**Background**

A builder of sample-handling machines for hospital laboratories needs a rotating electric gripper. It hangs over a tube rack, lifts a capped tube, spins it before a code reader, and screws the cap off and on. The machines run two shifts a day, with several grippers side by side.

**Goals**

- Carry 0.5 kg.
- Turn without end at 2160°/s, with 0.2 N m continuous and 0.5 N m peak for tight caps.
- Repeat a head angle within 0.5°.
- Grip with 13 to 35 N a jaw, adjustable, and hold 35 N without time limit.
- Move each jaw at 10 mm/s, with at least 10 mm total stroke.
- Hold a cap 20 mm across with 36 ribs 0.5 mm deep. When open, clear it by 2 mm all round.
- Withstand 100 N up or down at one finger.
- Show the state of both motions on the body.

**Constraints**

- 1,000 units a year.
- Within 55 mm square, and 240 mm from fingertips to the top of the cable entry; at most 1.2 kg with fingers.
- 24 V DC, 41 W; IP40; dry indoor air.
- A 200 mm lead with an eight-pole M12 plug to IEC 61076-2-101, carrying supply, RS485, two inputs and two outputs.
- Machine mounting: two M4 bolts through the body, 41 mm apart and 128 mm above the finger seats. Alternatives are two M4 threads 28 mm apart in the back, or four on 28 × 16 mm at the cable end, with 3 mm dowels.
- Finger seats: two M3 threads 11 mm apart and two 2.5 mm dowels 5 mm apart.
- The maker is a mechatronics firm with its own assembly, test, sheet-metal and machine shops. Its suppliers cover moulding, castings, electronics, gears, extrusions, heat treatment, coatings and catalogue drives.

The designer's answer:

## What the tube and cap ask for

A 0.5 kg load weighs 4.9 N. Two jaws at 35 N hold it with a friction coefficient of 0.07; at 13 N they need 0.19, before any lifting acceleration.

Torque is harder. With a coefficient of 0.3, friction gives 2 × 35 N × 0.3 × 10 mm = 0.21 N m, less than half the peak. The fingers therefore get teeth, 0.5 mm proud, that enter the cap's grooves. At 0.5 N m each finger carries about 26 N round the cap. The flanks slope about 30°, so this pushes each jaw outward with some 15 N. That is safe at 35 N of grip, but not at 13 N, so the controller must limit the torque at low grip.

## Endless turning with a powered grip

| Choice | Alternative | Why it loses |
|---|---|---|
| Grip motor turns with the head, fed by a slip ring | Fixed grip motor on the head's axis | Its pinion must follow the head at 360 rpm; through 83:1 the motor would need 29,900 rpm merely to keep the jaws still |
| Rotation motor beside the grip motor | Both motors in line | The 55 mm rotation drive would stretch the 212 mm unit to 267 mm; the limit is 240 mm |
| One pinion between two racks | Left- and right-hand screw | A screw lies across the motor's axis and needs an angle drive in the head; the pinion sits directly on the shaft |

The racks can be driven backwards, so the grip does not lock without power. I accepted that for the short head, but a falling tube can spill a patient's sample on whoever is at the rack. No gripper may be released before a spring on the jaws has kept 0.5 kg hanging through a power cut, with 13 N a jaw still settable. That need is missed, for the model still lacks this spring. With a coefficient of 0.3 it must press each jaw on the cap with at least 4.9 / (2 × 0.3) = 8.2 N, and with no more than 13 N, so that the motor need not hold it back. Still to be worked out are its place, since the two legs fill the head's channel, its force over the 6 mm that each jaw travels, and its life at two shifts a day.

## Fitting two motors in a 50 mm square

The 16 mm grip drive stands on the centre line, its gearbox inside a hollow spindle. The 19 mm rotation motor stands in the front left corner, 18.5 mm away, which leaves 18.5 − 8 − 9.5 = 1 mm between them. A 22 mm motor cannot fit: the 46.6 mm bore lets its centre move only 17.4 mm along the diagonal, and the two radii need 19 mm.

## Turning the head

The rotation motor has a 14:1 planetary gearbox. Its 24-tooth gear drives 50 teeth on the spindle, both module 0.5, for 29.2:1 in all.

- Rated torque: 10 mN m × 29.2 × 0.8 = 0.23 N m, against 0.2 needed.
- Peak: 0.5 N m / (29.2 × 0.8) = 21.4 mN m, about twice the motor's rating, so only for short pulls.
- Speed: 360 rpm × 29.2 = 10,500 rpm. The motor's 20 W at 10 mN m mean 19,100 rpm, but the gearbox's input limit must still come from its maker.

Two 20 × 27 × 4 mm bearings carry the spindle, 18.5 mm apart. The front one takes axial load both ways: with 30 N from the wave spring it sees 130 N downward. At an open finger, 15 mm off the axis, the same 100 N also puts 100 × 15 / 18.5 = 81 N across each bearing. The front inner ring is pressed on. The spindle slides in the rear bearing, so head and grip drive can be drawn out together.

## Closing the jaws

The 14-tooth pinion has a 3.5 mm pitch radius and turns 98° for 6 mm a jaw. Two racks at 35 N ask 0.245 N m, about 0.29 N m with mesh losses. Through 83:1 at 73% that is 4.8 mN m. The motor is rated at 8.5, so holding makes (4.8/8.5)² = 32% of its rated heat.

Each jaw leg runs on two size 5 guide blocks, 16.2 mm apart. Grip at the finger and drive at the rack form a couple of 35 N × 33.2 mm, or 72 N on each block. With 100 N on one finger, 12 mm off the leg's middle, the worst block sees 72 + 50 + 74 = 196 N and a rolling moment of 100 N × 9.2 mm / 2 = 0.46 N m. I have yet to check the two together against the guide's static ratings.

The legs pass side by side in a 21 mm channel between two cheeks. A pin in each cheek stops the travel both ways.

## Pieces, materials and processes

At 1,000 a year the housings are machined: their bearing seats and registers need cutting in any case. Only the middle section has a constant profile, so it is an extrusion.

| Pieces | Material | Process and what it asks |
|---|---|---|
| Rear housing, rear cap, front housing, front plate, brush bracket | Aluminium 6061-T6 | Milled, anodised; rounded pocket corners, bearing seats cut with their registers |
| Motor housing | Aluminium 6063-T6 | Extruded, sawn, ends machined; screw channels are part of the profile |
| Head disc; cheeks | Aluminium 6061-T6 | Turned and milled; milled. Hard anodised |
| Spindle, driving gear, pinion | 16MnCr5 | Turned, hobbed, case-hardened; spindle journals ground |
| Racks | 16MnCr5 | Milled, teeth cut and hardened, back ground |
| Jaws | 42CrMo4 | Milled from pre-hardened bar, blackened |
| Fingers | Stainless 303 | Turned slug, milled to half a cup |
| Bearing retainer, home flag | Stainless 304 | Laser-cut; flag bent once |
| End plates; lead guard | Steel DC01; acetal | Laser-cut |
| Magnet cups; lamp windows | Brass C360; polycarbonate | Turned |
| Four kinds of circuit board | FR4 | Etched, placed, reflowed |

Bought in are the gear motors, bearings, wave spring, guides, slip ring, home sensor, magnets, connectors, gland, lead, thermal pad, cable clamp and fasteners.

## Knowing the angle, carrying the current

A magnet on each motor's tail is read by an angle chip. A flag on the spindle passes an optical sensor once a turn, to find home. Tooth play at the head is 0.04 mm on a 12.5 mm radius, or 0.18°, plus the gearbox's. The motor's encoder cannot see it, so every move ends in the same sense.

The slip ring has eight tracks: three motor phases, ground, and four encoder lines. Its drum plugs onto the motor's pins, and its own pins enter the encoder board, so no loose wire turns. The bracket and its guard keep the fixed leads away from the drum. Five leads rise through a port to the boards, where every plug goes in from above.

The power board presses a 3.5 mm thermal pad down to 2.8 mm on the rear housing's web, which also takes the mounting bolts. The plug's contacts carry 2 A, so the controller keeps the supply current below that.

## Building and opening it

1. Fit grip drive and pinion to the spindle, then front plate with bearing, head disc, and the cheeks with their jaws.
2. Fit rear bearing, rotation drive, sensor and bracket to the front housing, lower it over the spindle, and close it with four M1.6 screws.
3. Add magnets, slip ring, encoder boards, guard and lamp board.
4. Slide on the motor and rear housings and draw everything together with four M3 × 90 screws.
5. Fit the boards, plug them in, and close the cap. The fingers go on last.

Four cap screws open the boards. The driving gear's set screw is reached through a hole that the motor housing covers.

## Check against the brief

| Target | Verdict |
|---|---|
| 55 mm square, 240 mm long | Met: 50 and 212 mm |
| 1.2 kg | Met by estimate: 1.05 kg with fingers and mounting bolts |
| 1,000 a year | The processes suit it; machine hours for 20 units a week still to be worked out |
| Two shifts a day | Not shown; life of brushes, gearboxes and guides to be worked out from the daily cycles, which the buyer must give |
| 0.5 kg payload | Missed in a power cut; with power, to be tested at the machine's acceleration |
| Endless, 2160°/s, 0.2 N m | Torque met by calculation, 0.23 N m; speed open until the gearbox's input limit is known; continuous heat in the closed body to be tested |
| 0.5 N m peak | To be tested; needs a firm grip |
| 0.5° repeatability | To be tested, approaching from one side |
| 13 to 35 N, held without limit | To be tested; 32% of rated heat at 35 N |
| 10 mm/s, 10 mm stroke | Met: motor at 2,260 rpm, where 12 W at 8.5 mN m allow 13,500; 12 mm stroke |
| 2 mm clearance round the cap | Met: 2.6 mm |
| Ribbed cap | To be tested; a tooth may first land on a rib, and the head must then turn up to 10° to find a groove |
| 100 N at one finger | To be tested, after the sums for guides and bearings against their static ratings |
| State shown | One lamp for each motion, but both face sideways, where the next gripper may hide them; open until the buyer gives the spacing, or the lamps move to the front |
| 24 V, 41 W | To be tested; peak torque at full speed takes 24 W at the motor shaft |
| IP40 | To be tested; the head runs in a 0.4 mm labyrinth |
| Lead, mounting and finger seats | Met: 200 mm, eight poles; bolts 41 mm apart at 128 mm, threads at 28 and 28 × 16 mm with 3 mm dowels; finger threads at 11 mm, dowels at 5 mm |

The weak spots are my own trade-offs, and the first may not stay one. Neither motion has a brake, so a power cut can drop the tube. The slip ring's brushes wear, and an interval for changing them must be set before release. Nothing keeps liquid out.

design.py (build123d, millimetres) builds the pieces and their assembly, and ends with product, the parts list, where each made piece names the folder of its shop programs. Its other words: bodies: what moves as one, the first standing still; joins: how the copies of a body hold; joints: a tree, each at 0 in the pose drawn; after: joints that move first; loose: taken away before the rest moves; stops: copies that meet at the end of a range; couples: gears, screws, belts and cables; cables: drawn only; order: each copy with the way it comes from, and how far; show: about six seconds of the product at work; stands: false if it is held, hung or bolted down; mounted: what a wall, door or bench holds; tube: a soft hose that may be pinched shut; hosted: borne by the machine named in part_of; part_of: the larger machine; yearly: how many are made in a year; spec: the ratings, loads, sizes and flows of such a product; drives: what moves each axis; tools: tool points with their payload; unit: two parts of one bought reducer or screw; tolerances: datums, sizes and fits that matter, by piece. Part 1 of 3:

FILE: design.py
"""Servo gripper with two parallel jaws on a head that turns without end, hanging jaws down."""

import math

from build123d import *


# ---------------------------------------------------------------- pose
JAW_HEIGHT = 84  # jaw faces over the floor; every *_Z below is a level over the jaw faces
HEAD_ANGLE = -45
GAP, GAP_SHUT, GAP_OPEN = 3, 1, 13  # between the jaws: on the cap, shut and open
STROKE = (GAP_OPEN - GAP_SHUT) / 2  # of one jaw

# ---------------------------------------------------------------- shop standards
PITCH = {1.6: 0.35, 2: 0.4, 2.5: 0.45, 3: 0.5, 4: 0.7, 12: 1.5}
CLEARANCE = {1.6: 1.8, 2: 2.3, 2.5: 2.8, 3: 3.3, 4: 4.3}
COUNTERBORE = {1.6: 3.3, 2: 4.2, 3: 6, 4: 7.3}
SINK = 2.24  # countersink across, in screw diameters, ISO 10642
LEAD_IN = 0.3
PLAY, SLACK = 0.04, 0.15  # off a shaft that slides in, and off a milled register
PIN_PRESS = 0.02  # off the hole of a pressed pin
MODULE, PRESSURE_ANGLE, BACKLASH = 0.5, 20, 0.02

# ---------------------------------------------------------------- body
BODY, BODY_R = 50, 2
FRONT_Z, BAND_Z, REAR_Z, TOP_Z = 29.5, 48, 104.5, 178
FRONT_L, BAND_L, REAR_L = BAND_Z - FRONT_Z, REAR_Z - BAND_Z, TOP_Z - REAR_Z
TIE_PITCH, TIE_D = 43.5, 3  # four long screws draw plate and housings together
TIE_L, TIE_THREAD_L, TIE_WAY, TIE_SLIT, TIE_LEAD_DEPTH = 90, 18, 3.4, 2.4, 7.5  # channels in the band's corners lead them to their threads
REGISTER = 46.2  # across the lands in the motor housing

# Motor housing
CHANNEL_W, CHANNEL_DEPTH = 23, 0.4
BAND_BORE, BAND_BORE_R, LAND_W, LAND_GAP = 46.6, 10.3, 20, 45.6
REGISTER_DEPTH, REGISTER_R = 7.5, 10
LAMP_Z, LAMP_PITCH = 77.5, 12.4
WINDOW_D = 5
WINDOW_FLANGE_D, WINDOW_FLANGE_T = 6.5, 0.8
BARB_PRESS, BARB_W, WINDOW_NECK_D, WINDOW_NECK_L = 0.08, 0.5, 4.6, 0.8
WINDOW_L = (BODY - LAND_GAP) / 2 - CHANNEL_DEPTH

# Rear housing, levels from its seam
BOLT_Z, BOLT_PITCH, BOLT_SINK = 128, 41, 4.2
TAB_W, TAB_T, TAB_H = 10, 1.5, 2.5
TAB_GAP = REGISTER - SLACK - 2 * TAB_T
ROOM_LEFT, ROOM_RIGHT, ROOM_FRONT, ROOM_BACK, ROOM_DEPTH = -12, 21.5, -21.5, 13.5, 19  # over the slip ring
RELIEF_D, POCKET_R = 19.8, 5.5  # round the rotation motor's tail
VAULT_LEFT, VAULT_RIGHT, VAULT_DEPTH = -11, 16.5, 21.5  # between the bolts
PORT_W, PORT_FRONT, PORT_BACK, PORT_R = 33, -21, -12, 4.2  # the leads' way through the web, in front of the guard
WEB_TOP = 32.5  # the web takes the mounting bolts and the bridges' heat
BAY_W, BAY_DIAGONAL = 46, 51  # the boards' bay
LEDGE_H, LEDGE_X, LEDGE_Y, WELL_L = 2.8, 15.8, 7, 45  # four ledges carry the power board, round a well for its pins
MOUNT_PITCH, MOUNT_ROWS, MOUNT_DEPTH = 28, 12, 7
BACK_DOWEL_PITCH = 12  # on the back face's centre line, above and below the bolts
DOWEL_DEPTH = 3.2

# Rear cap
CAP_W, CAP_R, CAP_T, CAP_SCREW_PITCH = 47, 3.2, 2.5, 39.6
CAP_PAD_W, CAP_PAD_FRONT, CAP_PAD_BACK, CAP_PAD_R, CAP_PAD_T = 43, -14, 17, 5.5, 5
CAP_BRIDGE, CAP_BAY_W, CAP_BAY_R = 16, 20, 4.5
CAP_ROWS, CAP_THREAD, CAP_DOWEL_Y = 16, 4, 14
GLAND_HEX, GLAND_H, GLAND_THREAD = 14, 14, 6
LEAD_D, LEAD_BEND, LEAD_WAY, PLUG_L, PLUG_D = 6, 50, 110, 47, 15.5  # M12 plug, IEC 61076-2-101

# Front plate
PLATE_T, RIM_D, RIM_H = 4, 51, 1.7  # the body's faces cut flats on the rim
NOTCH_W, NOTCH_DEPTH = 6.5, 3  # the ties' heads lie sunk in its corners
PLATE_SCREW_AT, PLATE_SINK = (22, 16), 1.8  # a small screw beside each corner
PLATE_Z, TIE_Z = FRONT_Z - PLATE_T - RIM_H, FRONT_Z - PLATE_T + NOTCH_DEPTH
PILOT_H, LIP_D, PLATE_THREAD = 3.5, 24.6, 4.5
STEP_D, STEP_H, RUNNING_GAP = 38, 1.3, 0.4  # the head's disc and its step run in a recess, as a labyrinth
RETAINER_T, RETAINER_D, RETAINER_CIRCLE, RETAINER_EAR, RETAINER_THREAD = 1, 30, 32.4, 6, 3.7

# Bearings 6704 and front housing
BEARING_BORE, BEARING_D, BEARING_W, INNER_RING_D, OUTER_RING_D = 20, 27, 4, 22.4, 24.4
FRONT_BEARING_Z, REAR_BEARING_Z = FRONT_Z + PILOT_H - BEARING_W, 47.5
JOURNAL_PRESS, JOURNAL_PLAY = 0.005, 0.01  # only the front inner ring is pressed; the spindle draws out of the rear one
SPRING_H, SPRING_BORE = 2, 23  # wave spring as fitted
CHAMBER_D, CHAMBER_DEPTH, LOBE_D, NECK_HOLE = 45, 17, 14, 20.6
DECK_H = 7  # the spigot that carries drive and bracket
CEILING_Z, DECK_Z = FRONT_Z + CHAMBER_DEPTH, BAND_Z + DECK_H
HEAD_SINK = 2.3  # counterbore of an M2 cap screw
SENSOR_Y, SENSOR_PITCH, SENSOR_SLOT, SENSOR_LEAD_HOLE = 18.2, 10, 3, 6  # the hole passes the lead's plug

# ---------------------------------------------------------------- rotation
SPINDLE_TEETH, DRIVE_TEETH, GEAR_Z, GEAR_W = 50, 24, 41, 5
DRIVE_WAY, TURN_RATIO = 225, 14  # the drive stands in the front left corner
TURN_TORQUE, GRIP_TORQUE = 10, 8.5  # the motors' rated mN m
CENTRES = MODULE * (SPINDLE_TEETH + DRIVE_TEETH) / 2
DRIVE_X, DRIVE_Y = CENTRES * math.cos(math.radians(DRIVE_WAY)), CENTRES * math.sin(math.radians(DRIVE_WAY))
TURN_DRIVE = dict(d=19, box=21, motor=34, pilot=8, holes=14, shaft=4, flat=1.5, out=DECK_Z - GEAR_Z, tail=5.3)
# Each gear's hub stops where its shaft's flat ends, and an M2 set screw bears on the flat; levels from the gear's lower face
DRIVE_HUB = dict(d=7.4, top=11.5, screw=9.5)
KEY_HOLE, KEY_Z = 3, GEAR_Z + DRIVE_HUB["screw"]  # through the spigot to that screw
TURN_TAIL_Z = DECK_Z + TURN_DRIVE["box"] + TURN_DRIVE["motor"]
TURN_POST_H, TURN_POST_WAY = 8, -60
MAGNET_D, MAGNET_H, MAGNET_SEAT, MAGNET_CUP_D, MAGNET_CUP_H, STUB_D = 4, 2, 4.05, 6, 5, 3  # a cup centres each magnet on its shaft

NOSE_Z, SPINDLE_L, SPINDLE_BORE, SPINDLE_BORE_R, NOSE_T = 27, 26, 16.4, 0.5, 4.5
SHOULDER_D, WAIST_D, WAIST_Z = 22, 23, 34
NOSE_CIRCLE, HEAD_CIRCLE, HEAD_DOWEL_D = 13, 14, 2.5  # gearbox screws and dowel; head screws
FLAG_FLAT, FLAT_Z, FLAT_TOP_Z = 11, 34.4, 40.6
FLAG_T, FLAG_W, FLAG_R, FLAG_REACH, FLAG_Z, FLAG_SCREW_Z = 0.5, 4.5, 0.5, 17.5, 39.4, 36.7

# ---------------------------------------------------------------- grip
PINION_TEETH, PINION_SHIFT, PINION_Z, PINION_W, GRIP_RATIO = 14, 0.3, 19.6, 3, 83
PINION_HUB = dict(d=6, top=6.8, screw=5)
PINION_R = MODULE * PINION_TEETH / 2
GRIP_FACE_Z = NOSE_Z + NOSE_T
GRIP_DRIVE = dict(d=16, box=25, motor=36, pilot=7, holes=NOSE_CIRCLE, shaft=3, flat=1, out=GRIP_FACE_Z - PINION_Z, tail=22.8)
GRIP_TAIL_Z = GRIP_FACE_Z + GRIP_DRIVE["box"] + GRIP_DRIVE["motor"]

# Slip ring: its drum plugs onto the motor's three pins, and its own five pins stand through the encoder board
NECK_D, NECK_STEP, NECK_L = 8, 1.5, 15.5
DRUM_D, COLLAR_L, TRACKS_L, TRACK_D, TRACKS, TRACK_PITCH, DRUM_POST_H = 15, 3.5, 18, 14, 8, 2, 2.5
DRUM_Z, DRUM_L, DRUM_SCREW_WAY = GRIP_TAIL_Z + NECK_STEP, COLLAR_L + TRACKS_L, 210
PHASE_PIN_D, PHASE_PIN_L, PHASE_CIRCLE, PHASE_ANGLES, CODE_PIN_D, CODE_PIN_L = 0.8, 4.5, 12.6, (65, 90, 115), 0.5, 4.3
BRUSH_T, BRUSH_W, BRUSH_SCREW_PITCH, BRUSH_SETTING = 3, 16, 12, 1.2  # slots set the brushes onto their tracks
BRUSH_Z = DRUM_Z + COLLAR_L

# Brush bracket: a channel round the grip motor; with the guard as its lid it shuts the leads out from all that turns
BRACKET_X, BRACKET_T, BRACKET_W, BRACKET_SINK, FLANGE_T, FLANGE_X = 11.5, 5.5, 25, 3, 2.5, -3
BRACKET_FOOT_PITCH, BRACKET_THREAD, BRACKET_DOWEL_PITCH, BRACKET_DOWEL_D, BRACKET_DOWEL_L = 20, 8.3, 12, 2.5, 6
BOSS_D, BOSS_H, LEAD_SLOT_W, LEAD_SLOT_Z = 5.5, 0.5, 3.4, 98  # bosses under the lamp board; slot for the brushes' leads
GUARD_Z, GUARD_T, GUARD_LEFT, GUARD_R, GUARD_PITCH, GUARD_THREAD = 121, 1.5, -9, 5, 9, 4.2
CLAMP_X, CLAMP_Z, CLAMP_W, CLAMP_H, CLAMP_T, CLAMP_BAND, CLAMP_THREAD = 4, 117.5, 8, 3, 1, 5, 4.7  # holds four leads to the front flange
BRACKET_H, BRACKET_MIDDLE = GUARD_Z - DECK_Z, BRACKET_X + BRACKET_T / 2

# Head
DISC_D, DISC_T, DISC_Z = 46, 2.5, 23.5
FLOOR_T, SHAFT_HOLE, HUB_GAP = 0.6, 8.7, 0.1  # the hole passes the pinion, and the hub shuts in the front bearing's inner ring
HUB_TOP, NOSE_SEAT = FRONT_BEARING_Z - HUB_GAP - DISC_Z, NOSE_Z - DISC_Z
HEAD_W, CHANNEL, CHEEK_Z = 33, 21, 4.5
CHEEK_H, CHEEK_BEVEL_OUT, CHEEK_BEVEL_IN = DISC_Z - CHEEK_Z, 0.6, 1.2
CHEEK_SCREW_X, CHEEK_SCREW_Y = 10, (HEAD_W + CHANNEL) / 4
RAIL_Z, RAIL_SEAT, RAIL_SCREW_L, RAIL_THREAD = 12.3, 11.7, 5.5, 3.4
RAIL_L, RAIL_W, RAIL_H, RAIL_PITCH, RAIL_SINK_D, RAIL_SINK = 39, 5, 3.6, 15, 3.6, 0.8  # rail MGN5
BLOCK_L, BLOCK_BODY_L, BLOCK_W, GUIDE_H, BLOCK_CLEAR, BLOCK_PITCH, BLOCK_THREAD = 16, 9.6, 12, 6, 1.5, 8, 1.5  # block MGN5C
BLOCK_SPAN = 16.2  # two blocks to a jaw take the finger's moment as a pair of forces
BLOCK_FACE = RAIL_SEAT - GUIDE_H
PIN_Z, STOP_D, STOP_L, STOP_DEPTH = 21, 2.5, 6, 4.2

# Jaw: x from its inner face, its leg on the -y side
JAW_L, JAW_W, JAW_T, JAW_R = 12, 18, 5, 1
LEG_L, LEG_IN, LEG_OUT, LEG_Z, LEG_TOP = 35, 0.2, 10.2, 5.3, 22.6
LEG_X = -(GAP_SHUT + STROKE) / 2  # its middle stands on the axis at half stroke
SLOT_W = BLOCK_W + PLAY  # the slot's walls take the blocks' side forces
END_T, END_LEDGE_Z, END_SCREW_Y, END_SCREW_Z = 1, RAIL_Z - SLOT_W / 2, 4.2, 11.2
END_INSET, END_HOLE = 0.25, 2  # room for the laser's scatter
RAIL_WAY, RAIL_WAY_Y = 5.6, 7.8
BLOCK_SINK, END_THREAD = 2.7, 2.6
RACK_L, RACK_Z, RACK_BACK, RACK_GAPS, RACK_PIN_D, RACK_PIN_L, RACK_PIN_PITCH = 20, 19.3, 6.5, 8, 2, 6, 16
RACK_LINE = PINION_R + PINION_SHIFT * MODULE
FINGER_SCREW_X, FINGER_SCREW_PITCH, FINGER_THREAD, FINGER_DOWEL_PITCH, FINGER_DOWEL_D = 5, 11, 4.3, 5, 2.5

# Finger and what it holds
CUP_D, CUP_BORE, CUP_L, CUP_SPLIT = 25.5, 20, 20, 7
FOOT_T, FOOT_SINK, FOOT_DOWEL = 4.2, 1.7, 2.2
# Two flutes and the screws' counterbores leave three teeth, which stand 0.5 proud of the bore and mesh with the cap's ribs
TOOTH_CIRCLE, FLUTE_D, FLUTE_CIRCLE, FLUTE_ANGLES, LAND_X, MOUTH = 19, 3, 18.4, (-10, 10), 8.4, 0.8
TUBE_CAP_Z, TUBE_CAP_H, TUBE_IN_CAP, TUBE_D, TUBE_L, TUBE_AWAY = -23, 18.5, 14, 16, 75, 22
RIBS, GROOVE_ROOT, GROOVE_MOUTH = 36, 2.3, 4.2  # half a groove, in degrees

# ---------------------------------------------------------------- boards
BOARD_T, SMALL_BOARD_T, BOARD_W, BOARD_DIAGONAL = 1.6, 1, 44, 49.2
POST_X, POST_Y, POST_H, POST_STUD = 18.5, 10, 15, 6
POWER_Z = REAR_Z + WEB_TOP + LEDGE_H
CONTROL_Z = POWER_Z + BOARD_T + POST_H
POWER_FRONT, CONTROL_FRONT, CONTROL_NOTCH_W, CONTROL_NOTCH_Y = -15.4, -19.8, 9, 14.6  # the leads rise in front of both boards
PAD_W, PAD_L, PAD_T, PAD_Y = 28, 12, 3.5, 5.5  # thermal pad, which the power board squeezes by a fifth
ENCODER_D, ENCODER_PITCH, ENCODER_LEAD, ENCODER_LEAD_STEP, ENCODER_LEAD_HOLE = 16, 11.4, 6, 25, 0.7
LAMP_BOARD_W, LAMP_BOARD_BELOW, LAMP_BOARD_ABOVE, LAMP_SCREWS = 22, 14, 12, [(0, 0), (-7, -9.5)]  # from the lamps' middle
# Plugs in their sockets, all pushed in from above: length, width, height, and place on the board
SUPPLY_PLUG, SUPPLY_AT = (7.4, 5.8, 9.8), (0, 18)
TURN_PLUG, TURN_AT = (9.9, 5.8, 9.8), (-6.6, -11.4)
GRIP_PLUG, GRIP_AT = (9.9, 4.5, 8), (5.2, -11.4)
HOST_PLUG, HOST_AT = (10.8, 4.3, 7.3), (0, 10.5)
TURN_CODE_PLUG, TURN_CODE_AT = (7, 2.9, 6.3), (-11.3, -16.4)
GRIP_CODE_PLUG, GRIP_CODE_AT = (8, 2.9, 6.3), (-1.8, -16.4)
LAMP_PLUG, LAMP_AT = (11, 2.9, 6.3), (9.7, -16.4)
LAMP_SIDE_PLUG, LAMP_SIDE_AT = (11, 5, 2.9), (0, 8.6)
HOME_PLUG, HOME_AT = (6, 5, 2.9), (7.6, -9.5)
STACK_PINS, STACK_PITCH, STACK_AT, STACK_SOCKET_H = 10, 1.27, (-19.2, 0), 4.4

UP, DOWN = (Align.CENTER, Align.CENTER, Align.MIN), (Align.CENTER, Align.CENTER, Align.MAX)
CUT = Mode.SUBTRACT


# ================================================================ features
def corners(x, y=None):
    """The four corners of a pattern x by y."""
    return [(i * x / 2, j * (y or x) / 2) for i, j in ((1, 1), (-1, 1), (-1, -1), (1, -1))]


def polar(r, *angles, about=(0, 0)):
    return [(about[0] + r * math.cos(math.radians(a)), about[1] + r * math.sin(math.radians(a))) for a in angles]


def facing(normal, *points):
    """Places for holes that start at these points, in a face that looks along normal."""
    return Locations(*[Plane(p, z_dir=normal) for p in points])


def at_level(z, points):
    return [(x, y, z) for x, y in points]


def hole(d, depth, lead=0):
    Cylinder(d / 2, depth, align=DOWN, mode=CUT)
    if lead:
        Cone(d / 2, d / 2 + lead, lead, align=DOWN, mode=CUT)


def core_depth(d, depth):
    """How deep the tap drill goes for a blind thread."""
    return round(depth + 1.5 * PITCH[d] + 0.1, 1)


def tapped(d, depth):
    hole(d, depth)
    hole(d - PITCH[d], core_depth(d, depth))


def dowel_hole(d, depth, play=0):
    """Reamed, with the drill's run-on under it."""
    hole(d + play, depth, LEAD_IN)
    hole(d - 0.2, depth + 0.6)


def countersunk(d, depth):
    hole(CLEARANCE[d], depth, (SINK * d - CLEARANCE[d]) / 2)


def counterbored(d, depth, sink):
    hole(CLEARANCE[d], depth)
    hole(COUNTERBORE[d], sink)


def turned(*outline):
    """A half section from (diameter, z) points, to be revolved."""
    with BuildSketch(Plane.XZ) as half:
        Polygon(*[(d / 2, z) for d, z in outline], align=None)
    return half.sketch


def rounded(width, front, back, radius):
    with BuildSketch() as shape:
        with Locations((0, (front + back) / 2)):
            RectangleRounded(width, back - front, radius)
    return shape.sketch


def panel(left, right, front, back, radius):
    return Pos(X=(left + right) / 2) * rounded(right - left, front, back, radius)


def square(width, radius):
    return rounded(width, -width / 2, width / 2, radius)


def octagon(width, diagonal, radius):
    with BuildSketch() as shape:
        Rectangle(width, width)
        Rectangle(diagonal, diagonal, rotation=45, mode=Mode.INTERSECT)
        fillet(shape.vertices(), radius)
    return shape.sketch


def flatted(d, flat):
    """A shaft's section with one flat, on +x."""
    with BuildSketch() as shape:
        Circle(d / 2)
        with Locations((flat, 0)):
            Rectangle(d, d, align=(Align.MIN, Align.CENTER), mode=CUT)
    return shape.sketch


def tip_diameter(teeth, shift=0):
    return MODULE * (teeth + 2 + 2 * shift)


def gear(teeth, shift=0):
    """Involute teeth, the first on +x."""
    angle, pitch = math.radians(PRESSURE_ANGLE), MODULE * teeth / 2
    base, tip = pitch * math.cos(angle), tip_diameter(teeth, shift) / 2
    root, thick = tip - 2.25 * MODULE, MODULE * (math.pi / 2 + 2 * shift * math.tan(angle)) - BACKLASH
    involute = lambda a: math.tan(a) - a
    half = lambda r: math.degrees(thick / pitch / 2 + involute(angle) - involute(math.acos(min(base / r, 1))))
    radii = (root, (max(base, root) + tip) / 2 - 0.1, tip)
    with BuildSketch() as shape:
        with BuildLine():
            for k in range(teeth):
                middle, step = k * 360 / teeth, 360 / teeth
                for side in (-1, 1):
                    ThreePointArc([polar(r, middle + side * half(r))[0] for r in radii])
                ThreePointArc(polar(tip, middle - half(tip), middle, middle + half(tip)))
                ThreePointArc(polar(root, middle + half(root), middle + step / 2, middle + step - half(root)))
        make_face()
    return shape.sketch


# ================================================================ body
TIES = corners(TIE_PITCH)
TIE_THREAD = TIE_Z + TIE_L - REAR_Z + 0.8  # its end, from the seam
CAP_SCREW_THREAD = 6.3
DRIVE_SCREWS = polar(TURN_DRIVE["holes"] / 2, DRIVE_WAY - 90, DRIVE_WAY + 90, about=(DRIVE_X, DRIVE_Y))
SENSOR_SCREWS = [(s * SENSOR_PITCH / 2, SENSOR_Y) for s in (-1, 1)]
BRACKET_SCREWS, BRACKET_DOWELS, GUARD_SCREWS = ([(BRACKET_MIDDLE, s * pitch / 2) for s in (-1, 1)] for pitch in (BRACKET_FOOT_PITCH, BRACKET_DOWEL_PITCH, GUARD_PITCH))
PLATE_SCREWS = [polar(PLATE_SCREW_AT[1], way - 90, about=polar(PLATE_SCREW_AT[0], way)[0])[0] for way in range(0, 360, 90)]
BACK_DOWELS = [*[(s * MOUNT_PITCH / 2, BOLT_Z - MOUNT_ROWS) for s in (-1, 1)], *[(0, BOLT_Z + s * BACK_DOWEL_PITCH / 2) for s in (-1, 1)]]
RETAINER_SCREWS = polar(RETAINER_CIRCLE / 2, 30, 150, 270)
POSTS, POST_THREAD = corners(2 * POST_X, 2 * POST_Y), POST_STUD - BOARD_T + 0.8


def motor_room():
    return panel(ROOM_LEFT, ROOM_RIGHT, ROOM_FRONT, ROOM_BACK, POCKET_R)


def tabs():
    with BuildSketch() as shape:
        with PolarLocations((TAB_GAP + TAB_T) / 2, 4):
            Rectangle(TAB_T, TAB_W)
    return shape.sketch


def vault():
    return panel(VAULT_LEFT, VAULT_RIGHT, ROOM_FRONT, ROOM_BACK, POCKET_R)


def port():
    return rounded(PORT_W, PORT_FRONT, PORT_BACK, PORT_R)


def wells():
    """The two arms of the cross between the ledges."""
    return rounded(2 * LEDGE_X, -WELL_L / 2, WELL_L / 2, POCKET_R), rounded(WELL_L, -LEDGE_Y, LEDGE_Y, PORT_R)


def bay():
    return octagon(BAY_W, BAY_DIAGONAL, POCKET_R)


def make_rear_housing():
    """Origin in the middle of its seam with the motor housing."""
    bolts = BOLT_Z - REAR_Z
    with BuildPart() as part:
        extrude(square(BODY, BODY_R), REAR_L)
        extrude(tabs(), -TAB_H)
        chamfer([e for e in part.edges().group_by(Axis.Z)[0] if e.length > 2 * TAB_T and math.hypot(e.center().X, e.center().Y) > (REGISTER - TAB_T) / 2], LEAD_IN)
        extrude(motor_room(), ROOM_DEPTH, mode=CUT)
        with facing((0, 0, -1), (DRIVE_X, DRIVE_Y, 0)):
            hole(RELIEF_D, ROOM_DEPTH)
        extrude(vault(), VAULT_DEPTH, mode=CUT)
        extrude(port(), WEB_TOP + LEDGE_H, mode=CUT)
        extrude(Pos(Z=REAR_L) * bay(), WEB_TOP + LEDGE_H - REAR_L, mode=CUT)
        for well in wells():
            extrude(Pos(Z=WEB_TOP) * well, LEDGE_H, mode=CUT)
        extrude(Pos(Z=REAR_L) * square(CAP_W, CAP_R), -CAP_T, mode=CUT)
        with facing((0, 0, -1), *at_level(0, TIES)):
            hole(CLEARANCE[TIE_D], TIE_LEAD_DEPTH, LEAD_IN)
            tapped(TIE_D, TIE_THREAD)
        with Locations(*at_level(WEB_TOP + LEDGE_H, POSTS)):
            tapped(2.5, POST_THREAD)
        with Locations(*at_level(REAR_L - CAP_T, corners(CAP_SCREW_PITCH))):
            tapped(2.5, CAP_SCREW_THREAD)
        with facing((0, -1, 0), *[(s * BOLT_PITCH / 2, -BODY / 2, bolts) for s in (-1, 1)]):
            counterbored(4, BODY, BOLT_SINK)
        with facing((0, 1, 0), *[(s * MOUNT_PITCH / 2, BODY / 2, bolts) for s in (-1, 1)]):
            tapped(4, MOUNT_DEPTH)
        with facing((0, 1, 0), *[(x, BODY / 2, z - REAR_Z) for x, z in BACK_DOWELS]):
            dowel_hole(3, DOWEL_DEPTH)
    return part.part


def cap_pad():
    """A cheek on each side for the tapped holes, and a bridge between them for the gland."""
    with BuildSketch() as shape:
        add(rounded(CAP_PAD_W, CAP_PAD_FRONT, CAP_PAD_BACK, CAP_PAD_R))
        for front, back in ((-BODY, -CAP_BRIDGE / 2), (CAP_BRIDGE / 2, BODY)):
            add(rounded(CAP_BAY_W, front, back, CAP_BAY_R), mode=CUT)
    return shape.sketch


def cap_outline():
    return square(CAP_W - SLACK, CAP_R)


def make_rear_cap():
    """Origin in the middle of its outer face."""
    with BuildPart() as part:
        extrude(cap_outline(), -CAP_T)
        extrude(cap_pad(), -CAP_T - CAP_PAD_T)
        hole(12, CAP_T + CAP_PAD_T)  # M12 x 1.5 for the gland
        with Locations(*corners(CAP_SCREW_PITCH)):
            countersunk(2.5, CAP_T)
        with Locations(*corners(MOUNT_PITCH, CAP_ROWS)):
            tapped(4, CAP_THREAD)
        with Locations(*[(s * MOUNT_PITCH / 2, CAP_DOWEL_Y) for s in (-1, 1)]):
            dowel_hole(3, DOWEL_DEPTH)
    return part.part


def band_section():
    with BuildSketch() as shape:
        RectangleRounded(BODY, BODY, BODY_R)
        RectangleRounded(BAND_BORE, BAND_BORE, BAND_BORE_R, mode=CUT)
        with PolarLocations(LAND_GAP / 2, 4):
            Rectangle((BODY - LAND_GAP) / 2, LAND_W, align=(Align.MIN, Align.CENTER))
        with PolarLocations(BODY / 2, 4):
            Rectangle(2 * CHANNEL_DEPTH, CHANNEL_W, mode=CUT)
        with PolarLocations(math.hypot(*TIES[0]), 4, 45):
            Circle(TIE_WAY / 2, mode=CUT)
            Rectangle(TIE_WAY, TIE_SLIT, align=(Align.MAX, Align.CENTER), mode=CUT)
    return shape.sketch


def make_motor_housing():
    """The grey extrusion; origin in the middle of its seam with the front housing."""
    with BuildPart() as part:
        extrude(band_section(), BAND_L)
        extrude(square(REGISTER, REGISTER_R), REGISTER_DEPTH, mode=CUT)
        extrude(Pos(Z=BAND_L) * square(REGISTER, REGISTER_R), -REGISTER_DEPTH, mode=CUT)
        with facing((1, 0, 0), *[(BODY / 2, s * LAMP_PITCH / 2, LAMP_Z - BAND_Z) for s in (-1, 1)]):
            hole(WINDOW_D, BODY / 4)
    return part.part


def make_lamp_window():
    """Origin under its flange; the lens points to +z, and its rim is a barb."""
    barb = WINDOW_D + BARB_PRESS
    with BuildPart() as part:
        revolve(turned((0, -WINDOW_FLANGE_T), (WINDOW_FLANGE_D, -WINDOW_FLANGE_T), (WINDOW_FLANGE_D, 0), (WINDOW_NECK_D, 0), (WINDOW_NECK_D, WINDOW_NECK_L),
                       (barb, WINDOW_NECK_L), (barb, WINDOW_NECK_L + BARB_W), (WINDOW_D - LEAD_IN, WINDOW_L), (0, WINDOW_L)), Axis.Z)
    return part.part


def deck():
    return square(REGISTER - SLACK, REGISTER_R)


def make_front_housing():
    """Origin in the middle of its seam with the front plate."""
    top = FRONT_L + DECK_H
    with BuildPart() as part:
        extrude(square(BODY, BODY_R), FRONT_L)
        extrude(deck(), top)
        chamfer(part.edges().group_by(Axis.Z)[-1], LEAD_IN)
        with facing((0, 0, -1), (0, 0, 0)):
            hole(CHAMBER_D, CHAMBER_DEPTH, LEAD_IN)
            hole(NECK_HOLE, top)
        with facing((0, 0, -1), (0, 0, CHAMBER_DEPTH)):
            hole(BEARING_D, REAR_BEARING_Z + BEARING_W + SPRING_H - CEILING_Z, LEAD_IN)
        with facing((0, 0, -1), (DRIVE_X, DRIVE_Y, 0)):
            hole(LOBE_D, CHAMBER_DEPTH)  # for the driving gear
        with facing((0, -1, 0), (DRIVE_X, -BODY / 2, KEY_Z - FRONT_Z)):
            hole(KEY_HOLE, BODY / 2 + DRIVE_Y)
        with facing((0, 0, -1), *at_level(0, PLATE_SCREWS)):
            tapped(1.6, PLATE_THREAD)
        with Locations((DRIVE_X, DRIVE_Y, top)):
            hole(TURN_DRIVE["pilot"], top, LEAD_IN)
        with facing((0, 0, -1), *at_level(CHAMBER_DEPTH, DRIVE_SCREWS)):
            counterbored(2, top, HEAD_SINK)
        with Locations(*at_level(FRONT_L, TIES)):
            hole(CLEARANCE[TIE_D], FRONT_L)
        with Locations(*at_level(top, BRACKET_SCREWS)):
            hole(CLEARANCE[2.5], top)
        with Locations(*at_level(top, BRACKET_DOWELS)):
            dowel_hole(BRACKET_DOWEL_D, BRACKET_DOWEL_L / 2, -PIN_PRESS)
        with Locations(*at_level(top, SENSOR_SCREWS)):
            hole(2, top)  # M2
        with Locations((0, SENSOR_Y, top)):
            hole(SENSOR_LEAD_HOLE, top, LEAD_IN)
    return part.part


def notches():
    """Open to both faces at each corner."""
    with BuildSketch() as shape:
        with Locations(*corners(TIE_PITCH + 2 * NOTCH_W)):
            RectangleRounded(3 * NOTCH_W, 3 * NOTCH_W, NOTCH_W / 2)
    return shape.sketch


DISC_RECESS = DISC_Z + DISC_T + RUNNING_GAP - PLATE_Z


def make_front_plate():
    """Carries the front bearing; origin in the middle of its lowest face."""
    top, pilot = RIM_H + PLATE_T + PILOT_H, CHAMBER_D - PLAY
    with BuildPart() as part:
        with BuildSketch():
            Circle(RIM_D / 2)
            Rectangle(BODY, BODY, mode=Mode.INTERSECT)
        extrude(amount=RIM_H)
        extrude(Pos(Z=RIM_H) * square(BODY, BODY_R), PLATE_T)
        Cylinder(pilot / 2, top, align=UP)
        chamfer(part.edges().group_by(Axis.Z)[-1], LEAD_IN)
        extrude(Pos(Z=RIM_H) * notches(), NOTCH_DEPTH, mode=CUT)
        with Locations((0, 0, top)):
            hole(BEARING_D, BEARING_W, LEAD_IN)  # the outer ring slides in
            hole(LIP_D, top)
        with facing((0, 0, -1), (0, 0, 0)):
            hole(DISC_D + 2 * RUNNING_GAP, DISC_RECESS)
            hole(STEP_D + 2 * RUNNING_GAP, DISC_RECESS + STEP_H)
        with Locations(*at_level(top, RETAINER_SCREWS)):
            tapped(2, RETAINER_THREAD)
        with Locations(*at_level(top, TIES)):
            hole(CLEARANCE[TIE_D], top)
        with facing((0, 0, -1), *at_level(RIM_H, PLATE_SCREWS)):
            counterbored(1.6, PLATE_T, PLATE_SINK)
    return part.part


def make_bearing_retainer():
    """Shuts the front bearing's outer ring into the front plate."""
    with BuildPart() as part:
        with BuildSketch() as shape:
            Circle(RETAINER_D / 2)
            with Locations(*RETAINER_SCREWS):
                Circle(RETAINER_EAR / 2)
            fillet([v for v in shape.vertices() if abs(math.hypot(v.X, v.Y) - RETAINER_D / 2) < PLAY and v.Y], RETAINER_EAR / 2)
            Circle(LIP_D / 2, mode=CUT)
            with Locations(*RETAINER_SCREWS):
                Circle(CLEARANCE[2] / 2, mode=CUT)
        extrude(amount=RETAINER_T)
    return part.part


BRUSH_SCREWS = [(0, BRUSH_Z + TRACKS_L / 2 + s * BRUSH_SCREW_PITCH / 2 - DECK_Z) for s in (-1, 1)]
LAMP_BOARD_SCREWS = [(y, LAMP_Z + z - DECK_Z) for y, z in LAMP_SCREWS]


def brush_slot(width, y, z):
    """In the bracket's face, in y and z."""
    with BuildSketch() as shape:
        with Locations((y, z)):
            SlotCenterToCenter(BRUSH_SETTING, width, rotation=90)
    return shape.sketch


def make_brush_bracket():
    """Origin on the head's axis, on the level of its foot; the brushes go on the web's inner face, the lamp board on the outer."""
    outer, side = BRACKET_X + BRACKET_T, BRACKET_W / 2
    with BuildPart() as part:
        with BuildSketch():
            with Locations((FLANGE_X, 0)):
                Rectangle(outer - FLANGE_X, BRACKET_W, align=(Align.MIN, Align.CENTER))
                Rectangle(BRACKET_X - FLANGE_X, BRACKET_W - 2 * FLANGE_T, align=(Align.MIN, Align.CENTER), mode=CUT)
        extrude(amount=BRACKET_H)
        with BuildSketch(Plane.XZ):
            with Locations((BRACKET_X - LEAD_SLOT_W / 2, BRACKET_H)):
                SlotOverall(2 * (GUARD_Z - LEAD_SLOT_Z), LEAD_SLOT_W, rotation=90)
        extrude(amount=side, mode=CUT)
        with facing((1, 0, 0), *[(outer + BOSS_H, y, z) for y, z in LAMP_BOARD_SCREWS]):
            Cylinder(BOSS_D / 2, BOSS_H, align=DOWN)
            hole(2, BRACKET_T + BOSS_H)  # M2
        with facing((0, 0, -1), *at_level(0, BRACKET_SCREWS)):
            tapped(2.5, BRACKET_THREAD)
        with facing((0, 0, -1), *at_level(0, BRACKET_DOWELS)):
            dowel_hole(BRACKET_DOWEL_D, DOWEL_DEPTH, PLAY)
        with Locations(*at_level(BRACKET_H, GUARD_SCREWS)):
            tapped(2, GUARD_THREAD)
        with facing((0, -1, 0), (BRACKET_MIDDLE, -side, CLAMP_Z - DECK_Z)):
            tapped(2, CLAMP_THREAD)
        for at in BRUSH_SCREWS:
            for width, depth in ((CLEARANCE[2], BRACKET_T), (COUNTERBORE[2], BRACKET_SINK)):
                extrude(Plane.YZ.offset(outer) * brush_slot(width, *at), -depth, mode=CUT)
    return part.part


def make_lead_guard():
    """The bracket's lid, over the turning encoder board; origin on the axis."""
    with BuildPart() as part:
        with BuildSketch():
            add(panel(GUARD_LEFT, BRACKET_X + BRACKET_T, -BRACKET_W / 2, BRACKET_W / 2, GUARD_R))
            with Locations(*GUARD_SCREWS):
                Circle(CLEARANCE[2] / 2, mode=CUT)
        extrude(amount=GUARD_T)
    return part.part


def make_magnet_cup():
    """Origin on the face that meets the shaft's shoulder."""
    with BuildPart() as part:
        Cylinder(MAGNET_CUP_D / 2, MAGNET_CUP_H, align=UP)
        with Locations((0, 0, MAGNET_CUP_H)):
            hole(MAGNET_SEAT, MAGNET_H, LEAD_IN)
            hole(STUB_D, MAGNET_CUP_H)
    return part.part


# ================================================================ spindle and gears
HEAD_SCREWS = polar(HEAD_CIRCLE / 2, 45, 135, 225, 315)
GEARBOX_SCREWS = polar(NOSE_CIRCLE / 2, 0, 180)
HEAD_DOWEL = polar(NOSE_CIRCLE / 2, 90)


def spindle_outline():
    """(diameter, z) from the nose to the tail."""
    level = lambda z: z - NOSE_Z
    front, rear, teeth, tip = level(FRONT_BEARING_Z + BEARING_W), level(REAR_BEARING_Z), level(GEAR_Z), tip_diameter(SPINDLE_TEETH)
    tight, free = BEARING_BORE + JOURNAL_PRESS, BEARING_BORE - JOURNAL_PLAY
    return [(tight - 2 * LEAD_IN, 0), (tight, LEAD_IN), (tight, front), (SHOULDER_D, front), (SHOULDER_D, level(WAIST_Z)),
            (WAIST_D, level(WAIST_Z)), (WAIST_D, teeth), (tip, teeth), (tip, teeth + GEAR_W), (SHOULDER_D, teeth + GEAR_W), (SHOULDER_D, rear),
            (free, rear), (free, SPINDLE_L - LEAD_IN), (free - 2 * LEAD_IN, SPINDLE_L)]


def make_spindle():
    """Holds the grip gearbox and carries the rotation gear; origin on its nose."""
    with BuildPart() as part:
        revolve(turned((0, 0), *[(min(d, WAIST_D), z) for d, z in spindle_outline()[:7] + spindle_outline()[8:]], (0, SPINDLE_L)), Axis.Z)
        extrude(Pos(Z=GEAR_Z - NOSE_Z) * gear(SPINDLE_TEETH), GEAR_W, dir=(0, 0, 1))
        with Locations((0, 0, SPINDLE_L)):
            hole(SPINDLE_BORE, SPINDLE_L - NOSE_T, LEAD_IN)
            hole(GRIP_DRIVE["pilot"], SPINDLE_L)
        fillet(part.edges().filter_by_position(Axis.Z, NOSE_T, NOSE_T).sort_by(SortBy.LENGTH)[-1], SPINDLE_BORE_R)
        with facing((0, 0, -1), *at_level(0, HEAD_SCREWS)):
            hole(2, NOSE_T)  # M2
        with facing((0, 0, -1), *at_level(0, HEAD_DOWEL)):
            hole(HEAD_DOWEL_D + PLAY, NOSE_T, LEAD_IN)
        with facing((0, 0, -1), *at_level(0, GEARBOX_SCREWS)):
            counterbored(2, NOSE_T, HEAD_SINK)
        with Locations((FLAG_FLAT, 0, FLAT_Z - NOSE_Z)):
            Box(WAIST_D, WAIST_D, FLAT_TOP_Z - FLAT_Z, align=(Align.MIN, Align.CENTER, Align.MIN), mode=CUT)
        with facing((1, 0, 0), (FLAG_FLAT, 0, FLAG_SCREW_Z - NOSE_Z)):
            hole(1.6, FLAG_FLAT)  # M1.6
    return part.part


def hub_gear(teeth, shift, width, hub, drive):
    """Origin on its lower face; flat and set screw lie on +x."""
    with BuildPart() as part:
        extrude(gear(teeth, shift), width, dir=(0, 0, 1))
        Cylinder(hub["d"] / 2, hub["top"], align=UP)
        extrude(flatted(drive["shaft"], drive["flat"]), hub["top"], mode=CUT)
        with facing((1, 0, 0), (hub["d"] / 2, 0, hub["screw"])):
            hole(2, hub["d"] / 2)  # M2
    return part.part


def make_driving_gear():
    return hub_gear(DRIVE_TEETH, 0, GEAR_W, DRIVE_HUB, TURN_DRIVE)


def make_grip_pinion():
    return hub_gear(PINION_TEETH, PINION_SHIFT, PINION_W, PINION_HUB, GRIP_DRIVE)


def make_home_flag():
    """Origin at the foot of the face that lies on the spindle; the vane points to +x."""
    height, reach = FLAG_Z + FLAG_T - FLAT_Z, FLAG_REACH - FLAG_FLAT
    with BuildPart() as part:
        with BuildSketch(Plane.XZ) as side:
            Polygon((0, 0), (FLAG_T, 0), (FLAG_T, height - FLAG_T), (reach, height - FLAG_T), (reach, height), (0, height), align=None)
            fillet(side.vertices().sort_by_distance((0, height, 0))[0], FLAG_R + FLAG_T)
            fillet(side.vertices().sort_by_distance((FLAG_T, height - FLAG_T, 0))[0], FLAG_R)
        extrude(amount=FLAG_W / 2, both=True)
        with facing((1, 0, 0), (FLAG_T, 0, FLAG_SCREW_Z - FLAT_Z)):
            hole(CLEARANCE[1.6], FLAG_T)
    return part.part


# ================================================================ head
CHEEK_SCREWS = [(s * CHEEK_SCREW_X, -CHEEK_SCREW_Y) for s in (-1, 1)]
RAIL_SCREWS = [k * RAIL_PITCH for k in (-1, 0, 1)]
DISC_OUTLINE = [(SHOULDER_D, HUB_TOP), (SHOULDER_D, DISC_T + STEP_H), (STEP_D, DISC_T + STEP_H), (STEP_D, DISC_T), (DISC_D, DISC_T)]


def make_head_disc():
    """Origin in the middle, on the level of the cheeks' seats."""
    with BuildPart() as part:
        revolve(turned((SHAFT_HOLE, HUB_TOP), *DISC_OUTLINE, (DISC_D, -FLOOR_T), (SHAFT_HOLE, -FLOOR_T)), Axis.Z)
        with Locations((0, 0, HUB_TOP)):
            hole(BEARING_BORE + PLAY, HUB_TOP - NOSE_SEAT, LEAD_IN)
        with Locations(*[(0, s * (CHANNEL + DISC_D) / 2) for s in (-1, 1)]):
            Box(2 * DISC_D, DISC_D, FLOOR_T, align=DOWN, mode=CUT)
        with facing((0, 0, -1), *at_level(-FLOOR_T, HEAD_SCREWS)):
            countersunk(2, HUB_TOP)
        with facing((0, 0, -1), *at_level(-FLOOR_T, HEAD_DOWEL)):
            hole(HEAD_DOWEL_D - PIN_PRESS, HUB_TOP)
        with facing((0, 0, -1), *at_level(0, corners(2 * CHEEK_SCREW_X, 2 * CHEEK_SCREW_Y))):
            hole(2, HUB_TOP)  # M2
    return part.part


def cheek_outline():
    with BuildSketch() as shape:
        Circle(DISC_D / 2)
        with Locations((0, -CHEEK_SCREW_Y)):
            Rectangle(DISC_D, (HEAD_W - CHANNEL) / 2, mode=Mode.INTERSECT)
    return shape.sketch


def make_head_cheek():
    """Origin on the head's axis, on the level of its top; it stands on the -y side."""
    with BuildPart() as part:
        extrude(cheek_outline(), -CHEEK_H)
        lowest = lambda: part.edges().filter_by(Axis.X).group_by(Axis.Z)[0].sort_by(Axis.Y)
        chamfer(lowest()[0], CHEEK_BEVEL_OUT)
        chamfer(lowest()[-1], CHEEK_BEVEL_IN)
        with Locations((0, -RAIL_SEAT, RAIL_Z - DISC_Z)):
            Box(DISC_D, RAIL_SEAT, RAIL_W + 2 * PLAY, align=(Align.CENTER, Align.MIN, Align.CENTER), mode=CUT)
        with facing((0, 0, -1), *at_level(-CHEEK_H, CHEEK_SCREWS)):
            counterbored(2, CHEEK_H, HEAD_SINK)
        with facing((0, 1, 0), *[(x, -RAIL_SEAT, RAIL_Z - DISC_Z) for x in RAIL_SCREWS]):
            tapped(2, RAIL_THREAD)
        with facing((0, 1, 0), (0, -CHANNEL / 2, PIN_Z - DISC_Z)):
            dowel_hole(STOP_D, STOP_DEPTH, -PIN_PRESS)
    return part.part


FINGER_SCREWS = [(FINGER_SCREW_X, s * FINGER_SCREW_PITCH / 2) for s in (-1, 1)]
FINGER_DOWELS = [(FINGER_SCREW_X + s * FINGER_DOWEL_PITCH / 2, 0) for s in (-1, 1)]
BLOCKS = [LEG_X + s * BLOCK_SPAN / 2 for s in (-1, 1)]
BLOCK_SCREWS = [(x, RAIL_Z + s * BLOCK_PITCH / 2) for x in BLOCKS for s in (-1, 1)]
RACK_PINS = [(LEG_X + s * RACK_PIN_PITCH / 2, PIN_Z) for s in (-1, 1)]
LEG_ENDS = [LEG_X + s * (LEG_L / 2 - END_T) for s in (-1, 1)]


def jaw_block():
    with BuildSketch() as shape:
        RectangleRounded(JAW_L, JAW_W, JAW_R, align=(Align.MIN, Align.CENTER))
    return shape.sketch


def make_jaw():
    """Origin in the middle of the edge between its inner face and the finger's face."""
    middle, wide = -(LEG_IN + LEG_OUT) / 2, LEG_OUT - LEG_IN
    with BuildPart() as part:
        extrude(jaw_block(), LEG_Z)
        with Locations((0, -LEG_IN, JAW_T)):
            Box(2 * JAW_L, JAW_W, JAW_T, align=(Align.CENTER, Align.MIN, Align.MIN), mode=CUT)  # the other leg passes here
        with Locations((LEG_X, middle, LEG_Z)):
            Box(LEG_L, wide, END_LEDGE_Z - LEG_Z, align=UP)
            Box(LEG_L - 2 * END_T, wide, LEG_TOP - LEG_Z, align=UP)
        with Locations((LEG_X, 0, RACK_Z)):
            Box(LEG_L, 2 * RACK_BACK, LEG_TOP, align=UP, mode=CUT)
            Box(STROKE + STOP_D, 2 * LEG_OUT, LEG_TOP, align=UP, mode=CUT)  # its ends meet the stop pin
        with Locations((LEG_X, -BLOCK_FACE, RAIL_Z)):
            Box(LEG_L, LEG_OUT, SLOT_W, align=(Align.CENTER, Align.MAX, Align.CENTER), mode=CUT)
        chamfer([e for e in part.edges().filter_by(Axis.X).group_by(Axis.Y)[0] if abs(e.center().Z - RAIL_Z) < SLOT_W / 2 + PLAY], LEAD_IN)
        with facing((0, 1, 0), *[(x, -LEG_IN, z) for x, z in BLOCK_SCREWS]):
            counterbored(2, wide, BLOCK_SINK)
        with facing((0, -1, 0), *[(x, -LEG_OUT, z) for x, z in RACK_PINS]):
            hole(RACK_PIN_D, wide)
        for way, x in zip((-1, 1), LEG_ENDS):
            with facing((way, 0, 0), (x, -END_SCREW_Y, END_SCREW_Z)):
                tapped(1.6, END_THREAD)
        with facing((0, 0, -1), (*FINGER_SCREWS[0], 0)):
            tapped(3, FINGER_THREAD)
        with facing((0, 0, -1), (*FINGER_SCREWS[1], 0)):
            hole(3, JAW_T)  # M3
        with facing((0, 0, -1), *at_level(0, FINGER_DOWELS)):
            dowel_hole(FINGER_DOWEL_D, DOWEL_DEPTH)
    return part.part


def make_rack():
    """Origin in the middle of its pitch line, on its underside; the teeth point to +y."""
    pitch, slope, height = math.pi * MODULE, math.tan(math.radians(PRESSURE_ANGLE)), LEG_TOP - RACK_Z
    half = lambda y: (pitch / 2 + BACKLASH) / 2 + y * slope
    with BuildPart() as part:
        with BuildSketch():
            with Locations((0, MODULE)):
                Rectangle(RACK_L, RACK_BACK - RACK_LINE + MODULE, align=(Align.CENTER, Align.MAX))
            with GridLocations(pitch, 1, RACK_GAPS, 1):
                Polygon(*[(s * half(y * MODULE), y * MODULE) for s, y in ((-1, -1.25), (1, -1.25), (1, 1), (-1, 1))], align=None, mode=CUT)
        extrude(amount=height)
        with facing((0, 1, 0), *[(x - LEG_X, MODULE, z - RACK_Z) for x, z in RACK_PINS]):
            hole(RACK_PIN_D, RACK_BACK)
    return part.part


def make_end_plate():
    """Flat, on z = 0: x is the distance from the head's middle plane, y the level over the jaw face."""
    with BuildPart() as part:
        with BuildSketch():
            with Locations((LEG_IN + END_INSET, END_LEDGE_Z)):
                Rectangle(LEG_OUT - LEG_IN - 2 * END_INSET, LEG_TOP - END_LEDGE_Z - END_INSET, align=Align.MIN)
            with Locations((RAIL_WAY_Y - END_INSET, RAIL_Z)):
                Rectangle(LEG_OUT, RAIL_WAY + 2 * END_INSET, align=(Align.MIN, Align.CENTER), mode=CUT)
            with Locations((END_SCREW_Y, END_SCREW_Z)):
                Circle(END_HOLE / 2, mode=CUT)
        extrude(amount=END_T)
    return part.part


CUP_SCREWS = [(x + GAP / 2, y) for x, y in FINGER_SCREWS]
CUP_DOWELS = [(x + GAP / 2, y) for x, y in FINGER_DOWELS]
FLUTES = polar(FLUTE_CIRCLE / 2, *FLUTE_ANGLES)


def cup_lands():
    """The bore at the cap's full size, which stops short of the teeth."""
    with BuildSketch() as shape:
        Circle(CUP_BORE / 2)
        with Locations((LAND_X, 0)):
            Rectangle(CUP_BORE, CUP_BORE, align=(Align.MIN, Align.CENTER), mode=CUT)
        fillet(shape.vertices().group_by(Axis.X)[-1], POCKET_R)
    return shape.sketch

def make_finger():
    """Half a cup; origin on the cup's axis, on the face that lies on the jaw."""
    with BuildPart() as part:
        revolve(turned((0, 0), (CUP_D, 0), (CUP_D, LEAD_IN - CUP_L), (CUP_D - 2 * LEAD_IN, -CUP_L), (TOOTH_CIRCLE + 2 * MOUTH, -CUP_L),
                       (TOOTH_CIRCLE, MOUTH - CUP_L), (TOOTH_CIRCLE, -FOOT_T), (0, -FOOT_T)), Axis.Z)
        extrude(Pos(Z=-FOOT_T) * cup_lands(), -CUP_L, mode=CUT)
        for x, z in ((GAP / 2, 0), (CUP_SPLIT / 2, -FOOT_T)):
            with Locations((x, 0, z)):
                Box(CUP_D, 2 * CUP_D, CUP_L, align=(Align.MAX, Align.CENTER, Align.MAX), mode=CUT)
        with facing((0, 0, -1), *at_level(-CUP_L, CUP_SCREWS)):
            counterbored(3, CUP_L, CUP_L - FOOT_T + FOOT_SINK)
        with facing((0, 0, -1), *at_level(-CUP_L, FLUTES)):
            hole(FLUTE_D, CUP_L - FOOT_T)
        with Locations(*CUP_DOWELS):
            dowel_hole(FINGER_DOWEL_D, FOOT_DOWEL, PLAY)
    return part.part


# ================================================================ boards
def bay_board(front):
    with BuildSketch() as shape:
        add(octagon(BOARD_W, BOARD_DIAGONAL, POCKET_R))
        with Locations((0, front)):
            Rectangle(2 * BOARD_W, BOARD_W, align=(Align.CENTER, Align.MAX), mode=CUT)
    return shape.sketch


def power_outline():
    return bay_board(POWER_FRONT)


def control_outline():
    with BuildSketch() as shape:
        add(bay_board(CONTROL_FRONT))
        add(rounded(CONTROL_NOTCH_W, CONTROL_NOTCH_Y, BOARD_W, 1.5), mode=CUT)
    return shape.sketch


def lamp_outline():
    return rounded(LAMP_BOARD_W, -LAMP_BOARD_BELOW, LAMP_BOARD_ABOVE, 1)


def encoder_outline():
    with BuildSketch() as shape:
        Circle(ENCODER_D / 2)
    return shape.sketch


ENCODER_SCREWS = polar(ENCODER_PITCH / 2, 0, 180)
ENCODER_PADS = polar(ENCODER_LEAD, *[270 + k * ENCODER_LEAD_STEP for k in range(-2, 3)])


def board(outline, thickness, holes, d):
    with BuildPart() as part:
        extrude(outline, thickness)
        with Locations(*at_level(thickness, holes)):
            hole(d, thickness)
    return part.part


def make_power_board():
    return board(power_outline(), BOARD_T, POSTS, 2.7)


def make_control_board():
    return board(control_outline(), BOARD_T, POSTS, 2.7)


def make_lamp_board():
    return board(lamp_outline(), SMALL_BOARD_T, LAMP_SCREWS, 2.2)


def make_encoder_board():
    with BuildPart() as part:
        add(board(encoder_outline(), SMALL_BOARD_T, ENCODER_SCREWS, 1.8))
        with Locations(*at_level(SMALL_BOARD_T, ENCODER_PADS)):
            hole(ENCODER_LEAD_HOLE, SMALL_BOARD_T)
    return part.part


# ================================================================ bought units
def make_gearbox(drive):
    """Planetary gearbox: its face on z = 0, its shaft toward -z."""
    d, length, shaft, pilot = drive["d"], drive["box"], drive["shaft"], drive["pilot"] - PLAY
    with BuildPart() as part:
        revolve(turned((shaft, -1.5), (pilot - 2 * LEAD_IN, -1.5), (pilot, LEAD_IN - 1.5), (pilot, 0), (d - 2 * LEAD_IN, 0), (d, LEAD_IN), (d, length),
                       (d - 4, length), (d - 4, 6), (shaft, 6)), Axis.Z)
        with facing((0, 0, -1), *at_level(0, polar(drive["holes"] / 2, 0, 180))):
            hole(2, 4)
    return part.part


def make_gearbox_output(drive, hub):
    shaft, carrier = drive["shaft"] - PLAY, drive["d"] - 4.2
    with BuildPart() as part:
        revolve(turned((0, -drive["out"]), (shaft - 2 * LEAD_IN, -drive["out"]), (shaft, LEAD_IN - drive["out"]), (shaft, 6.05), (carrier, 6.05),
                       (carrier, drive["box"] - 4), (0, drive["box"] - 4)), Axis.Z)
        with Locations((drive["flat"] - PLAY / 2, 0, hub["top"] - drive["out"])):
            Box(shaft, shaft, drive["out"], align=(Align.MIN, Align.CENTER, Align.MAX), mode=CUT)
    return part.part


def make_rotor(drive):
    """Sun pinion, magnet and shaft; z = 0 is the motor's front face. The tail ends in a shoulder and a stub for the magnet's cup."""
    core, length, shoulder = drive["d"] / 2, drive["motor"], drive["motor"] + drive["tail"] - MAGNET_CUP_H
    stub, end = STUB_D - PLAY, shoulder + MAGNET_CUP_H - MAGNET_H - 0.2
    with BuildPart() as part:
        revolve(turned((0, -3.8), (2, -3.8), (2, 3.05), (core, 3.05), (core, length - 4.05), (4, length - 4.05), (4, shoulder), (stub, shoulder),
                       (stub, end - LEAD_IN), (stub - 2 * LEAD_IN, end), (0, end)), Axis.Z)
    return part.part


def stator_section(drive, *tail):
    d, core, length = drive["d"], drive["d"] / 2 + 0.6, drive["motor"]
    return turned((2.04, 0), (d, 0), (d, length), *tail, (4.04, length), (4.04, length - 4), (core, length - 4), (core, 3), (2.04, 3))


def encoder_posts(z, height):
    with Locations(*at_level(z, ENCODER_SCREWS)):
        Cylinder(1.6, height, align=UP)
    with Locations(*at_level(z + height, ENCODER_SCREWS)):
        hole(1.6, 3)


def make_turn_stator():
    with BuildPart() as part:
        revolve(stator_section(TURN_DRIVE), Axis.Z)
        encoder_posts(TURN_DRIVE["motor"], TURN_POST_H)
    return part.part


PHASE_PINS = polar(PHASE_CIRCLE / 2, *PHASE_ANGLES)


def make_grip_stator():
    """Its rear cover carries the three phase pins, and ends in a hollow neck for the slip ring."""
    tail, neck = GRIP_DRIVE["motor"], NECK_D - PLAY
    step, end = tail + NECK_STEP, tail + NECK_STEP + NECK_L
    with BuildPart() as part:
        revolve(stator_section(GRIP_DRIVE, (10, tail), (10, step), (neck, step), (neck, end - LEAD_IN), (neck - 2 * LEAD_IN, end), (5.5, end), (5.5, tail)), Axis.Z)
        with Locations(*at_level(tail, PHASE_PINS)):
            Cylinder(PHASE_PIN_D / 2, PHASE_PIN_L, align=UP)
    return part.part


def make_slip_ring_rotor():
    """From the collar up: three phases, ground as a guard, then the encoder's data, clock, select and supply."""
    with BuildPart() as part:
        revolve(turned((NECK_D, 0), (DRUM_D, 0), (DRUM_D, DRUM_L), (NECK_D, DRUM_L)), Axis.Z)
        for k in range(1, TRACKS + 1):
            z = COLLAR_L + k * TRACK_PITCH
            revolve(turned((TRACK_D, z - 0.6), (DRUM_D, z - 0.6), (DRUM_D, z + 0.6), (TRACK_D, z + 0.6)), Axis.Z, mode=CUT)
        with facing((0, 0, -1), *at_level(0, PHASE_PINS)):
            hole(PHASE_PIN_D, COLLAR_L, LEAD_IN)  # sprung sockets
        with facing((*polar(1, DRUM_SCREW_WAY)[0], 0), (*polar(DRUM_D / 2, DRUM_SCREW_WAY)[0], COLLAR_L / 2)):
            hole(2, DRUM_D / 2)  # M2
        encoder_posts(DRUM_L, DRUM_POST_H)
        with Locations(*[(x, -y, DRUM_L) for x, y in ENCODER_PADS]):
            Cylinder(CODE_PIN_D / 2, CODE_PIN_L, align=UP)
    return part.part


def make_slip_ring_brushes():
    """Origin on the axis, at the foot of the block: two wires lie on each track."""
    wire = 0.4
    with BuildPart() as part:
        with Locations((BRACKET_X, 0, 0)):
            Box(BRUSH_T, BRUSH_W, TRACKS_L, align=(Align.MAX, Align.CENTER, Align.MIN))
        with Locations(*[(BRACKET_X, s * (TRACK_D + wire) / 2, k * TRACK_PITCH) for s in (-1, 1) for k in range(1, TRACKS + 1)]):
            Box(BRACKET_X + 1.5, wire, wire, align=(Align.MAX, Align.CENTER, Align.CENTER))
        with facing((1, 0, 0), *[(BRACKET_X, y, z + DECK_Z - BRUSH_Z) for y, z in BRUSH_SCREWS]):
            hole(2, BRUSH_T)
    return part.part


def make_ring(bore, d, width):
    with BuildPart() as part:
        revolve(turned((bore, 0), (d, 0), (d, width), (bore, width)), Axis.Z)
    return part.part


def ball_row(play=0):
    with Locations((0, 0, BEARING_W / 2)):
        Torus((BEARING_BORE + BEARING_D) / 4, 0.9 + play, mode=CUT if play else Mode.ADD)


def make_inner_ring():
    with BuildPart() as part:
        add(make_ring(BEARING_BORE, INNER_RING_D, BEARING_W))
        ball_row(0.01)
    return part.part


def make_outer_ring():
    """With its balls, and its shields, which reach to the inner ring."""
    shield = INNER_RING_D + 0.04
    with BuildPart() as part:
        revolve(turned((OUTER_RING_D, 0), (BEARING_D, 0), (BEARING_D, BEARING_W), (OUTER_RING_D, BEARING_W), (OUTER_RING_D, BEARING_W - 0.3),
                       (shield, BEARING_W - 0.3), (shield, 0.3), (OUTER_RING_D, 0.3)), Axis.Z)
        ball_row()
    return part.part


def rail_section(play=0):
    with BuildSketch(Plane.YZ) as shape:
        Rectangle(RAIL_W + 2 * play, RAIL_H + play, align=(Align.CENTER, Align.MIN))
        with Locations(*[(s * RAIL_W / 2, RAIL_H - 1.1) for s in (-1, 1)]):
            Circle(0.4 - play, mode=CUT)
    return shape.sketch
